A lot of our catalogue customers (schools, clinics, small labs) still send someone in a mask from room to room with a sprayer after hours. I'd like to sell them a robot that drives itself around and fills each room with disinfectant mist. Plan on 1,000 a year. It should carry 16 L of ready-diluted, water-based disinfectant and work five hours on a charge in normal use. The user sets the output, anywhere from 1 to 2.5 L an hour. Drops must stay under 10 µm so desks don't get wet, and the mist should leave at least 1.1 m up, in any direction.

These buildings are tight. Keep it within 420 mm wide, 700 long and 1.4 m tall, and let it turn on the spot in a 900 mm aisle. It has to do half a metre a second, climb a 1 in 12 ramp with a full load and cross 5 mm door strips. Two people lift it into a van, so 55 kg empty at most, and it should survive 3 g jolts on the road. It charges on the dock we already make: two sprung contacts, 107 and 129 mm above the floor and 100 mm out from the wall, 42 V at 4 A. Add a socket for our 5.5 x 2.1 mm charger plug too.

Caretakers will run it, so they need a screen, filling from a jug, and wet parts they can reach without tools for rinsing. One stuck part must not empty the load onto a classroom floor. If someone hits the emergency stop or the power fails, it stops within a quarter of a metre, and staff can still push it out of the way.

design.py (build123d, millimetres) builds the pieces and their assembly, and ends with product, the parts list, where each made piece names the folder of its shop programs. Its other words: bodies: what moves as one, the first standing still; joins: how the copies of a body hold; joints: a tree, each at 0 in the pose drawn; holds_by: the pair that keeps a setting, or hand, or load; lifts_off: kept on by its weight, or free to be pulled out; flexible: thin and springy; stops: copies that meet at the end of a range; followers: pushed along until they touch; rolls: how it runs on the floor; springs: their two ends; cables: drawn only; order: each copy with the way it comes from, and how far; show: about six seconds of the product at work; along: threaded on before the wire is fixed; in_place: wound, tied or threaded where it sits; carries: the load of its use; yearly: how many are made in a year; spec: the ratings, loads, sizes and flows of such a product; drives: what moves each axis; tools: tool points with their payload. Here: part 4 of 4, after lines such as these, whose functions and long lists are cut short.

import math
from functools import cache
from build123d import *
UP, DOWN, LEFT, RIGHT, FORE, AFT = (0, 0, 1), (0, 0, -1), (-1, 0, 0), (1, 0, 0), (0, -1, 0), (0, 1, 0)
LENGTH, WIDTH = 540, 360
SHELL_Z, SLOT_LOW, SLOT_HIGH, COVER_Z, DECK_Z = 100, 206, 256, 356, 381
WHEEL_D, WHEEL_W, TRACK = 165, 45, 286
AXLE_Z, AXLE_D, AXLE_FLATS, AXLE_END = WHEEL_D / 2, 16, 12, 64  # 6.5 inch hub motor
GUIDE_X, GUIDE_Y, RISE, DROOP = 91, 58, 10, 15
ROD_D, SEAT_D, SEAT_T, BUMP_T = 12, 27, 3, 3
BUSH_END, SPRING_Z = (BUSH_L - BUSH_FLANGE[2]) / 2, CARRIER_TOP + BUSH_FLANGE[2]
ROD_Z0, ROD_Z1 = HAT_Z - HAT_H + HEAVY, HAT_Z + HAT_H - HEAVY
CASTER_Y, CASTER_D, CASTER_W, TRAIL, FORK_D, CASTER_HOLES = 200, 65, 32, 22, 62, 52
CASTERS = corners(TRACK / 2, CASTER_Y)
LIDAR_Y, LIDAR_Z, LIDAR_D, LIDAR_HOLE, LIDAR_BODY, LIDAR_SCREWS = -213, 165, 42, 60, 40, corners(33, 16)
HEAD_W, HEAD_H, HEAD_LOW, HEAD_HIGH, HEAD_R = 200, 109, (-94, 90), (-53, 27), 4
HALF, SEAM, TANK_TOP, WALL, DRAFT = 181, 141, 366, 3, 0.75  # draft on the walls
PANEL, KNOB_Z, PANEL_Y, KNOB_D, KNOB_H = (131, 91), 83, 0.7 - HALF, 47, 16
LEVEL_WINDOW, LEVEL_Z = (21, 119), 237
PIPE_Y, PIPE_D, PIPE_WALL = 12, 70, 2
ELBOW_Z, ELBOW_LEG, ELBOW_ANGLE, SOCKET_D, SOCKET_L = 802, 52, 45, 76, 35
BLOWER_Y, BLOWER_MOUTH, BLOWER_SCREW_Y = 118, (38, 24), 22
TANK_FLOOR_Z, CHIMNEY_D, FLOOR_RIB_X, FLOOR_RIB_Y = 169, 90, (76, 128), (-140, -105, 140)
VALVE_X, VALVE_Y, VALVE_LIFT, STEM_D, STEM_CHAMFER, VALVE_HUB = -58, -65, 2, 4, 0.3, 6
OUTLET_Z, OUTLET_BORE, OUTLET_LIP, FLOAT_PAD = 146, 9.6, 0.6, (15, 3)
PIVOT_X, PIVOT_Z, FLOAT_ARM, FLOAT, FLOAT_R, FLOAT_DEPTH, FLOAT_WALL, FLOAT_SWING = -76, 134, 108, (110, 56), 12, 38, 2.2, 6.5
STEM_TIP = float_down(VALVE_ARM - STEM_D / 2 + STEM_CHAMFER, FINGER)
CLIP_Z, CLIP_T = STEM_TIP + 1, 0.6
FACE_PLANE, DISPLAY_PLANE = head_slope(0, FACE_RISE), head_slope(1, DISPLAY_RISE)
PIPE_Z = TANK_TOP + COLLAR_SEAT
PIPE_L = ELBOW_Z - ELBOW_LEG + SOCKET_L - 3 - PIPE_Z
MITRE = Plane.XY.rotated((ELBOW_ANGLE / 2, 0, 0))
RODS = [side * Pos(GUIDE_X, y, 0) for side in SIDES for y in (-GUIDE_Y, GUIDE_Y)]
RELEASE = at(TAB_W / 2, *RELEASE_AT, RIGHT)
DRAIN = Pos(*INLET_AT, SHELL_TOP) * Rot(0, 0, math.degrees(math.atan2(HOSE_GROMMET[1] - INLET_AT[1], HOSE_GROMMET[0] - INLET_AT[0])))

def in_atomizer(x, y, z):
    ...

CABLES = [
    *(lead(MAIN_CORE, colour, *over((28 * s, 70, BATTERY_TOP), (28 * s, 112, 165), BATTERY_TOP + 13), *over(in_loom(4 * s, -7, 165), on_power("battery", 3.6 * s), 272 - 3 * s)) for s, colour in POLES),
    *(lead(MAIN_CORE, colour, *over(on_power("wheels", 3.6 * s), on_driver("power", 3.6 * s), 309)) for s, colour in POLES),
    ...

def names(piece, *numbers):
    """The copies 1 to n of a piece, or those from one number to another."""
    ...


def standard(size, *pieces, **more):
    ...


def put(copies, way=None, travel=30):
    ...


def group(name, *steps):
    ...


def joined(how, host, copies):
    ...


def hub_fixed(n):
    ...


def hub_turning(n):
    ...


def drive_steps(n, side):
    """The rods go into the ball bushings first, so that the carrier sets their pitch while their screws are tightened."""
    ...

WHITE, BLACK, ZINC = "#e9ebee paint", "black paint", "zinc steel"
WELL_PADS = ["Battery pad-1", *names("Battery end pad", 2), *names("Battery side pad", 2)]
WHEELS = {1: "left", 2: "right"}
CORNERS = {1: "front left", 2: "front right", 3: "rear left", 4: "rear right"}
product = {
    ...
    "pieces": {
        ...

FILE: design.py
        **standard("ISO4035 M8x1", "Charge socket nut"),
        **standard("ISO4035 M8", "Switch nut"),
        **standard("FOOT 20x5", "Foot"),
        **standard("ORING 23x2", "Module seal", material="rubber FKM"),
        **standard("ORING 66x3", "Cover seal", material="silicone"),  # 50 Shore A
        **standard("DIN6799 3.2", "Valve clip", material="stainless steel 316", finish="stainless steel"),
        **standard("DIN137 M3", "Terminal washer"),
        # Machine screws, but for the two terminals, carry a locking patch (DIN 267-28)
        **standard("ISO7380 M3x6", "Lidar screw", "Hatch screw", "Insulator screw", "Strip screw", "Terminal screw", "Sensor screw", "Speaker screw", "Board screw"),
        **standard("ISO7380 M3x8", "Depth camera screw", "Turret screw"),
        **standard("ISO7380 M4x8", "Unit screw", "Deck screw", finish=ZINC),
        **standard("ISO7380 M5x8", "Caster screw", "Guard screw", "Lidar bracket screw", "Sensor cover screw", "Well screw", "Strap screw"),
        **standard("ISO7380 M5x12", "Post screw", "Shell screw", "Head floor screw", "Chassis bolt"),
        **standard("ISO7380 M5x35", "Rail screw"),
        **standard("ISO7380 M6x12", "Rod screw"),
        **standard("ISO4762 M4x8", "Cover screw", finish=ZINC),
        **standard("ISO4762 M4x10", "Bush screw"),
        **standard("ISO4762 M6x20", "Clamp screw"),
        **standard("ISO10642 M4x12", "Foot screw", finish=ZINC),
        **standard("TAPPING 2.9x9.5", "Top camera screw", "Mist board screw", "Module screw", "Blower screw", "Clip screw"),
        **standard("TAPPING 3.5x13", "Head screw", "Basin screw"),
        **standard("CLINCH M4", "Cover nut", "Tray nut"),
        **standard("CLINCH M5", "Shell nut", "Rail nut"),
        **standard("STANDOFF M3x10", "Board standoff"),
        **standard("STANDOFF M4x25", "Deck standoff"),
    },
    "bodies": {
        "frame": ["Base plate-1"],
        **{f"{side} carrier": [f"Wheel carrier-{n}", f"Axle clamp-{n}", *names("Guide bush", 2 * n - 1, 2 * n), *names("Bush screw", 4 * n - 3, 4 * n),
                               *names("Clamp screw", 4 * n - 3, 4 * n), *hub_fixed(n)] for n, side in WHEELS.items()},
        **{f"{side} wheel": hub_turning(n) for n, side in WHEELS.items()},
        **{f"{corner} fork": [f"Caster fork-{n}"] for n, corner in CORNERS.items()},
        **{f"{corner} caster": [f"Caster wheel-{n}"] for n, corner in CORNERS.items()},
        "lidar": ["Lidar head-1"],
        "knob": ["Knob-1", "Knob ring-1", "Potentiometer shaft-1"],
        "brake release": ["Release handle-1"],
        "nozzle": ["Nozzle socket-1", "Nozzle mouth-1"],
        "float": ["Float-1", "Float lid-1", "Float pad-1"],
        "valve": ["Valve stem-1", "Valve seal-1", "Valve clip-1"],
    },
    "joins": [
        *([f"{kind} stop-{n}", f"Guide rod-{n}", "press"] for kind in ("Bump", "Droop") for n in range(1, 5)),  # stretched on
        *joined("glue", "Battery well-1", WELL_PADS), ["Battery pad-2", "Battery strap-1", "glue"],
        # Shell: TIG seams, ground flush; brackets and hatch frame are spot welded, the bushes stud welded
        *(join for panel in ("Left panel-1", "Right panel-1") for join in joined("weld", panel, ["Rear panel-1", "Lower nose-1", "Upper nose-1", "Slot floor-1"])),
        *joined("weld", "Slot floor-1", ["Lower nose-1", "Slot wall-1"]),
        *joined("weld", "Slot wall-1", ["Upper nose-1", *names("Weld bush", 7, 8)]),
        *joined("weld", "Rear panel-1", ["Hatch frame-1", *names("Weld bush", 6)]),
        *joined("weld", "Left panel-1", names("Shell bracket", 8)[::2]), *joined("weld", "Right panel-1", names("Shell bracket", 8)[1::2]),
        *joined("press", "Left panel-1", names("Cover nut", 6)[::2]), *joined("press", "Right panel-1", names("Cover nut", 6)[1::2]),
        *([f"Shell nut-{n}", f"Shell bracket-{n}", "press"] for n in range(1, 9)),
        *joined("press", "Rear panel-1", names("Rail nut", 2)),
        ["Front window-1", "Lower nose-1", "glue"], ["Rear window-1", "Rear panel-1", "glue"],
        *joined("press", "Electronics tray-1", names("Tray nut", 10) + names("Board standoff", 10)),
        *joined("press", "Top cover-1", names("Deck standoff", 6)),
        *([f"{kind} plug-1", f"{kind} socket-1", "press"] for kind in ("Round", "Signal")),  # held by their screwed coupling rings
        ["Blanking plug-1", "Deck-1", "press"],
        ["Drain hose-1", "Drain elbow-1", "press"], ["Hose clamp-1", "Drain hose-1", "crimp"],
        # Frame: MIG welded in a jig
        *(join for bar in ("Top bar-1", "Bottom rail-1") for join in joined("weld", bar, ["Centre upright-1", *names("Outer upright", 2)])),
        *joined("weld", "Top bar-1", names("Corner cap", 2)), *joined("weld", "Bottom rail-1", names("Rail sleeve", 2)), ["Rail gasket-1", "Bottom rail-1", "glue"],
        *joined("crimp", "Outer upright-1", names("Foot rivet nut", 1, 2)), *joined("crimp", "Outer upright-2", names("Foot rivet nut", 5, 6)),
        *joined("crimp", "Deck-1", names("Foot rivet nut", 3, 4) + names("Foot rivet nut", 7, 8)), *joined("crimp", "Top bar-1", names("Head rivet nut", 2)),
        *joined("glue", "Head housing-1", ["Display-1", "Face panel-1", "Antenna-1"]), ["Backlight-1", "Face panel-1", "glue"], ["Turret window-1", "Camera turret-1", "glue"],
        *joined("glue", "Atomizer housing-1", ["Knob panel-1", "Warning lamp-1", *names("Foot", 8)]), ["Basin seal-1", "Mist basin-1", "glue"],
        *joined("press", "Knob-1", ["Knob ring-1", "Potentiometer shaft-1"]),  # the ring springs the slit hub onto the flatted shaft
        *joined("press", "Drain plug-1", ["Mist basin-1", "Overflow pipe-1"]), ["Valve seal-1", "Valve stem-1", "press"], ["Float pad-1", "Float-1", "press"],
        ["Float lid-1", "Float-1", "weld"], ["Nozzle mouth-1", "Nozzle socket-1", "weld"],  # hot plate
        *joined("glue", "Tank-1", ["Level window-1", "Tank floor-1", "Tank top-1"]),  # gap-filling methacrylate; each tank is leak tested with air
        ["Vent pipe-1", "Tank floor-1", "glue"], ["Vent tip-1", "Tank floor-1", "press"], ["Strainer-1", "Tank top-1", "rests"],
        *joined("rests", "Deck-1", names("Foot", 8)), *joined("rests", "Mist basin-1", ["Tank-1", "Tank floor-1"]),
        *joined("glue", "Pipe collar-1", ["Tank top-1", "Tank floor-1"]), *joined("glue", "Mist pipe-1", names("Pipe seal", 2)),
        ["Pipe seal-1", "Pipe collar-1", "press"], ["Cover seal-1", "Tank top-1", "press"],  # push fits that a hand pulls apart
    ],
    "joints": [
        *({"name": f"{side} suspension", "type": "slide", "on": "frame", "moves": f"{side} carrier", "at": [(2 * n - 3) * GUIDE_X, GUIDE_Y, AXLE_Z], "axis": UP, "range": [-DROOP, RISE]} for n, side in WHEELS.items()),
        *({"name": f"{side} wheel", "type": "hinge", "on": f"{side} carrier", "moves": f"{side} wheel", "at": [(n - 1.5) * TRACK, 0, AXLE_Z], "axis": RIGHT} for n, side in WHEELS.items()),
        *({"name": f"{corner} swivel", "type": "hinge", "on": "frame", "moves": f"{corner} fork", "at": [x, y, SHELL_Z - 12], "axis": UP} for corner, (x, y) in zip(CORNERS.values(), CASTERS)),
        *({"name": f"{corner} caster", "type": "hinge", "on": f"{corner} fork", "moves": f"{corner} caster", "at": [x, y - math.copysign(TRAIL, y), CASTER_D / 2], "axis": RIGHT} for corner, (x, y) in zip(CORNERS.values(), CASTERS)),
        {"name": "lidar", "type": "hinge", "on": "frame", "moves": "lidar", "at": [0, LIDAR_Y, LIDAR_Z + LIDAR_BODY], "axis": UP},
        {"name": "knob", "type": "hinge", "on": "frame", "moves": "knob", "at": in_atomizer(0, PANEL_Y, KNOB_Z), "axis": AFT, "range": [0, 300], "holds_by": ["Potentiometer-1", "Potentiometer shaft-1"]},
        {"name": "brake release", "type": "hinge", "on": "frame", "moves": "brake release", "at": list(RELEASE.position), "axis": RIGHT, "range": [0, 90], "holds_by": ["Release switch-1", "Release handle-1"]},
        {"name": "nozzle", "type": "hinge", "on": "frame", "moves": "nozzle", "at": in_atomizer(0, PIPE_Y, PIPE_Z + PIPE_L), "axis": UP, "lifts_off": True, "holds_by": ["Nozzle socket-1", "Pipe seal-2"]},
        {"name": "float", "type": "hinge", "on": "frame", "moves": "float", "at": in_atomizer(PIVOT_X, VALVE_Y, PIVOT_Z), "axis": FORE, "range": [0, FLOAT_SWING], "holds_by": "load"},
        # In use the float's pad shuts the outlet below the stem; the stem drops onto its own seat only when the tank is lifted off
        {"name": "valve", "type": "slide", "on": "frame", "moves": "valve", "at": in_atomizer(VALVE_X, VALVE_Y, TANK_FLOOR_Z), "axis": UP, "range": [0, OUTLET_Z - STEM_TIP]},
    ],
    "stops": [
        *({"joint": f"{side} suspension", "at": -DROOP, "between": [f"Wheel carrier-{n}", f"Droop stop-{2 * n}"]} for n, side in WHEELS.items()),
        *({"joint": f"{side} suspension", "at": RISE, "between": [f"Guide bush-{2 * n}", f"Bump stop-{2 * n}"]} for n, side in WHEELS.items()),
        {"joint": "float", "at": 0, "between": ["Float-1", "Mist basin-1"]},
        {"joint": "float", "at": FLOAT_SWING, "between": ["Float pad-1", "Tank floor-1"]},
    ],
    "followers": [{"joint": "valve", "between": ["Valve stem-1", "Float pad-1"], "toward": -1}],
    "springs": [
        *({"copy": f"Suspension spring-{n + 1}", "from": [f"{WHEELS[n // 2 + 1]} carrier", list((rod * Pos(0, 0, SPRING_Z)).position)],
           "to": ["frame", list((rod * Pos(0, 0, ROD_Z1 - SEAT_T)).position)]} for n, rod in enumerate(RODS)),
        {"copy": "Valve spring-1", "from": ["valve", in_atomizer(VALVE_X, VALVE_Y, CLIP_Z + CLIP_T)], "to": ["frame", in_atomizer(VALVE_X, VALVE_Y, TANK_FLOOR_Z - VALVE_HUB)]},
    ],
    "drives": [
        *({"joint": f"{side} wheel", "by": [f"Hub stator-{n}", f"Hub magnets-{n}"], "rated": 5, "peak": 12, "speed": 1080, "brake": False} for n, side in WHEELS.items()),
        {"joint": "lidar", "by": ["Lidar body-1", "Lidar head-1"], "rated": 0.005, "peak": 0.01, "speed": 3600, "brake": False},  # the unit's own motor; its torques are estimates
    ],
    "rolls": {"along": FORE, "wheels": [*([f"{side} wheel", f"Tyre-{n}"] for n, side in WHEELS.items()), *([f"{corner} caster", f"Caster wheel-{n}"] for n, corner in CORNERS.items())]},
    "tools": [{"on": "Tank floor-1", "at": in_atomizer(0, 0, LEVEL_Z), "payload_kg": 16}],
    "carries": [{"on": ["Tank floor-1"], "newtons": 157}],
    # 36 V main, 14.7 A rated and 28.7 A peak, 30 A fuse: battery to power board on two 4 mm2 cores with XT60 plugs.
    # 42 V 4 A charge, 6.3 A fuse: socket and strips each feed through blocking diodes, so neither is ever live; the motion board reads the strips' voltage.
    # 36 V drives, 27.7 A peak: from two 40 A stop relays in series, precharged and watched. It feeds the wheel driver (2 x 12 A peak, 4 mm2) and the mist converter (3.7 A, 6.3 A fuse).
    # 36 V atomizer, 3.5 A: from the mist converter, whatever the battery's charge, through the round plug.
    # The motion board switches the precharge by a changeover relay whose rest contact feeds the atomizer, so that the 22 ohm resistor never carries that load.
    # The stop button, like any loss of power, takes away the driver's enable, opens the stop relays and drops four relays that short the motors' phases.
    # That brakes the full robot from 0.6 m/s in about 0.12 m, and lets it creep at about 0.15 m/s on a ramp of 1 in 12; only a command starts it again.
    # The brake release under the tail needs no power: four poles open both shorts, so that about 13 N wheels the robot away; the fifth breaks the stop circuit.
    # 36 V logic, 1 A, 2 A time-lag fuse: through the power button and 1.1 ohm against the switch-on surge to the 12 V converter.
    # 12 V, 2.4 A: computer, display with backlight, lidar, relays, motion board, head button's lamp.
    # 5 V and 3.3 V, 0.15 A, on the motion board: controller, inertial sensor, sonar, docking sensor, head button's contact, each sensor on its own lead.
    # Hub motors: phases, Hall sensors and encoder in one lead each, through the axle to a channel of the wheel driver, which has CAN to the motion board; no holding brakes.
    # Computer: lidar, depth camera, top camera, the display's video (HDMI) and touch (USB), speaker and motion board, each on its own lead.
    # The steel shell screens the computer, so its Wi-Fi leaves by an RP-SMA jack and a coaxial lead up the centre upright to the antenna in the plastic head.
    # Mist board (36 V; its own 12 V and 5 V; serial link through the second round plug): four oscillators at 0.8 A, blower 0.35 A, knob, three level switches (low, dry, flood), warning lamp.
    "cables": CABLES,
    "order": [
        put("Base plate-1"), put(names("Plate grommet", 3), UP),
        *(put([f"Caster {part}-{n}" for part in ("plate", "fork", "wheel")], DOWN) for n in CORNERS),
        *({"put": names("Caster screw", 16)[n::2], "path": [[0, 0, -15], [x, 0, 0], [0, 0, -100]]} for n, x in enumerate((-15, 15))),
        group("battery strap", put("Battery strap-1"), put("Battery pad-2", DOWN, 100)), put("@battery strap", UP), put(names("Strap screw", 4), UP),
        put(names("Tray post", 4), UP), put(names("Post screw", 4), DOWN),
        group("rear panel", put("Rear panel-1"), put(names("Rail nut", 2), DOWN, 10), put("Hatch frame-1", FORE, 40), put(names("Weld bush", 6), FORE)),
        group("slot wall", put("Slot wall-1"), put(names("Weld bush", 7, 8), AFT)),
        *(group(f"{side} panel", put(f"{side.title()} panel-1"), put(names("Cover nut", 6)[n - 1::2], DOWN, 10), put(names("Shell bracket", 8)[n - 1::2], (RIGHT, LEFT)[n - 1]),
                put(names("Shell nut", 8)[n - 1::2], UP, 10)) for n, side in WHEELS.items()),
        group("shell", put("Slot floor-1"), put("Lower nose-1", FORE), put("@slot wall", AFT), put("Upper nose-1", FORE, 150),
              put("@left panel", LEFT), put("@right panel", RIGHT), put("@rear panel", AFT, 40),
              put(["Front window-1", "Speaker-1"], AFT), put(names("Speaker screw", 2), AFT),
              put(["Rear window-1", "Contact insulator-1", "Sonar-1"], FORE), put("Docking sensor-1", FORE), put(names("Sensor screw", 4) + names("Insulator screw", 2), FORE),
              put(names("Charging strip", 2), AFT), put(names("Strip screw", 4), FORE),
              put(names("Ring terminal", 2), FORE), put(names("Terminal washer", 2), FORE), put(names("Terminal screw", 2), FORE),
              put(["Power button-1", "Charge socket-1"], AFT, 40), put(["Button nut-2", "Charge socket nut-1"], FORE, 50)),
        put("@shell", UP, 220), put(names("Shell screw", 8), DOWN, 110),
        # Drives, battery and lidar go in from below, and come out that way for service
        *(step for n, side in WHEELS.items() for step in drive_steps(n, side)),
        put(names("Chassis bolt", 8), DOWN, 110), put(names("Wheel guard", 2), DOWN, 110), put(names("Guard screw", 8), DOWN, 110),
        group("battery", put("Battery well-1"), put(WELL_PADS, UP, 70), put("Battery-1", UP, 70)), put("@battery", DOWN, 200), put(names("Well screw", 4), DOWN, 110),
        group("lidar", put("Lidar bracket-1"), put("Depth camera-1", FORE), put(names("Depth camera screw", 2), AFT, 80), put(["Lidar body-1", "Lidar head-1"], UP), put(names("Lidar screw", 4), UP)),
        put("@lidar", DOWN, 250), put(names("Lidar bracket screw", 4), DOWN, 110),
        group("sensor cover", put("Sensor cover-1"), {"put": ["Release switch-1", "Release handle-1"], "path": [[-30, 0, 0], [0, 0, 50]]}, put("Button nut-3", RIGHT)),
        put("@sensor cover", DOWN, 50), put(names("Sensor cover screw", 4), DOWN),
        group("tray", put("Electronics tray-1"), put(names("Tray nut", 10) + names("Board standoff", 10), DOWN), put([*names("Tray grommet", 2), "Loom grommet-1"], UP),
              put(["Wheel driver-1", "Computer-1", "Mist converter-1", "Power board-1", "Motion board-1"], UP), put(names("Unit screw", 10) + names("Board screw", 10), UP)),
        put("@tray", UP, 160), put(names("Post screw", 5, 8), UP),
        group("hose", put("Drain hose-1"), put("Hose clamp-1", list(-Plane(DRAIN).x_dir))),
        group("drain", put("Drain elbow-1"), put("@hose", list(Plane(DRAIN).x_dir), 40)),
        group("top cover", put("Top cover-1"), put(names("Deck standoff", 6), DOWN), put(["Round socket-1", "Signal socket-1", "Rail grommet-1"], UP), put(names("Socket nut", 2), DOWN),
              put("@drain", DOWN, 40), put("Drain nut-1", UP, 40)),
        put("@top cover", UP, 290), put(names("Cover screw", 6), UP),
        group("deck", put("Deck-1"), put([*names("Foot rivet nut", 3, 4), "Blanking plug-1"], LEFT), put(names("Foot rivet nut", 7, 8), RIGHT)),
        put("@deck", UP, 40), put(names("Deck screw", 6), UP),
        group("rear frame", put("Top bar-1"), put(names("Corner cap", 2), UP, 50), put(["Centre upright-1", *names("Outer upright", 2)], DOWN), put("Bottom rail-1", DOWN),
              put(names("Rail sleeve", 2), UP), put(names("Foot rivet nut", 1, 2), LEFT), put(names("Foot rivet nut", 5, 6), RIGHT), put(names("Head rivet nut", 2), UP), put("Rail gasket-1", DOWN)),
        put("@rear frame", UP, 40), put(names("Rail screw", 2), UP, 45),
        put("Left foot bracket-1", LEFT), put(names("Foot screw", 4), LEFT), put("Right foot bracket-1", RIGHT), put(names("Foot screw", 5, 8), RIGHT),
        put("Head floor-1", UP), put([*names("Head floor screw", 2), "Head grommet-1"], UP),
        group("head", put("Head housing-1"), {"put": ["Antenna-1"], "path": [[-20, 0, 0], [0, 0, -HEAD_H]]},
              put(["Top camera-1", "Head button-1", "Stop switch-1", "Stop button-1"], UP, 40), put(names("Top camera screw", 2), UP), put(["Head button nut-1", "Button nut-1"], DOWN, 110),
              put("Camera turret-1", UP, 60), put(names("Turret screw", 3), DOWN, 110), put("Turret window-1", UP),
              group("face", put("Face panel-1"), put("Backlight-1", list(-FACE_PLANE.z_dir))), put("@face", list(FACE_PLANE.z_dir)), put("Display-1", list(DISPLAY_PLANE.z_dir))),
        put("@head", UP), put(names("Head screw", 4), DOWN), put("Hatch-1", AFT), put(names("Hatch screw", 4), AFT),
        *(group(f"module {n}", put([f"Transducer holder-{n}", f"Piezo disc-{n}", f"Oscillator-{n}"]), put(f"Module seal-{n}", UP)) for n in range(1, 5)),
        group("overflow", put("Drain plug-1"), put("Overflow pipe-1", UP)),
        group("basin", put("Mist basin-1"), put("Basin seal-1", UP), put("@overflow", UP, 120),
              *(put(f"@module {n}", DOWN) for n in range(1, 5)), put(names("Module screw", 8), DOWN, 45),
              put("Blower-1", DOWN), put(names("Blower screw", 2), DOWN), put(["Alarm switch-1", "Dry switch-1", "Flood switch-1"], UP, 90), put(names("Switch nut", 3), DOWN)),
        group("float", put("Float-1"), put(["Float lid-1", "Float pad-1"], UP)),
        group("knob", put("Knob-1"), put("Knob ring-1", AFT)),
        group("atomizer", put("Atomizer housing-1"), put(names("Foot", 8), DOWN), put("Mist board-1", UP, 140), put(names("Mist board screw", 4), UP),
              put(names("Cable clip", 2), UP, 140), put(names("Clip screw", 2), UP, 140), put("Warning lamp-1", AFT),
              put(["Potentiometer-1", "Potentiometer shaft-1"], AFT), put("Potentiometer nut-1", FORE), put("Knob panel-1", FORE), put("@knob", FORE),
              put("@basin", UP, 150), put(names("Basin screw", 4), DOWN, 140), put("@float", UP, 80)),
        put(["Round plug-1", "Signal plug-1"], UP, 40), put("@atomizer", UP),
        group("valve", put("Valve stem-1"), put("Valve seal-1", DOWN, 40)),
        group("tank floor", put("Tank floor-1"), put("@valve", UP, 40), put("Valve spring-1", DOWN), put("Valve clip-1", FORE, 10), put("Vent pipe-1", UP), put("Vent tip-1", DOWN)),
        group("tank", put("Tank-1"), put("Level window-1", AFT), put("@tank floor", DOWN, 240), put("Tank top-1", UP, 70)),
        group("pipe", put("Mist pipe-1"), {"put": names("Pipe seal", 2), "in_place": "wound"}),
        group("filling cover", put("Filling cover-1"), put("Cover seal-1", DOWN)),
        group("nozzle", put("Nozzle socket-1"), put("Nozzle mouth-1", list(MITRE.z_dir))),
        put("@tank", UP, 50), put("Strainer-1", UP, 70), put("@filling cover", UP), put("Pipe collar-1", UP), put("@pipe", UP, 50), put("@nozzle", UP, 50),
    ],
    "show": [
        {"light": True, "seconds": 0.3},
        {"move": {"knob": 220, "lidar": 360}, "seconds": 1},
        {"move": {"roll": 500, "lidar": 1080, "nozzle": 70, "float": FLOAT_SWING}, "seconds": 2},
        {"move": {"lidar": 1440, "nozzle": -70, "float": 0, **{f"{corner} swivel": 180 for corner in CORNERS.values()}}, "seconds": 1.2},
        {"move": {"roll": 0, "lidar": 2160, "nozzle": 0, "knob": 0}, "seconds": 2},
    ],
    "spec": {"grams": 49000, "size": [WIDTH, None, None], "volts": 36, "watts": 145, "run_hours": 5,
             "flows": [{"of": "air", "bar": 0.001, "in": in_atomizer(0, BLOWER_Y, 2 * WALL), "out": in_atomizer(0, PIPE_Y - 30, ELBOW_Z + 30), "bore": 18}]},
}
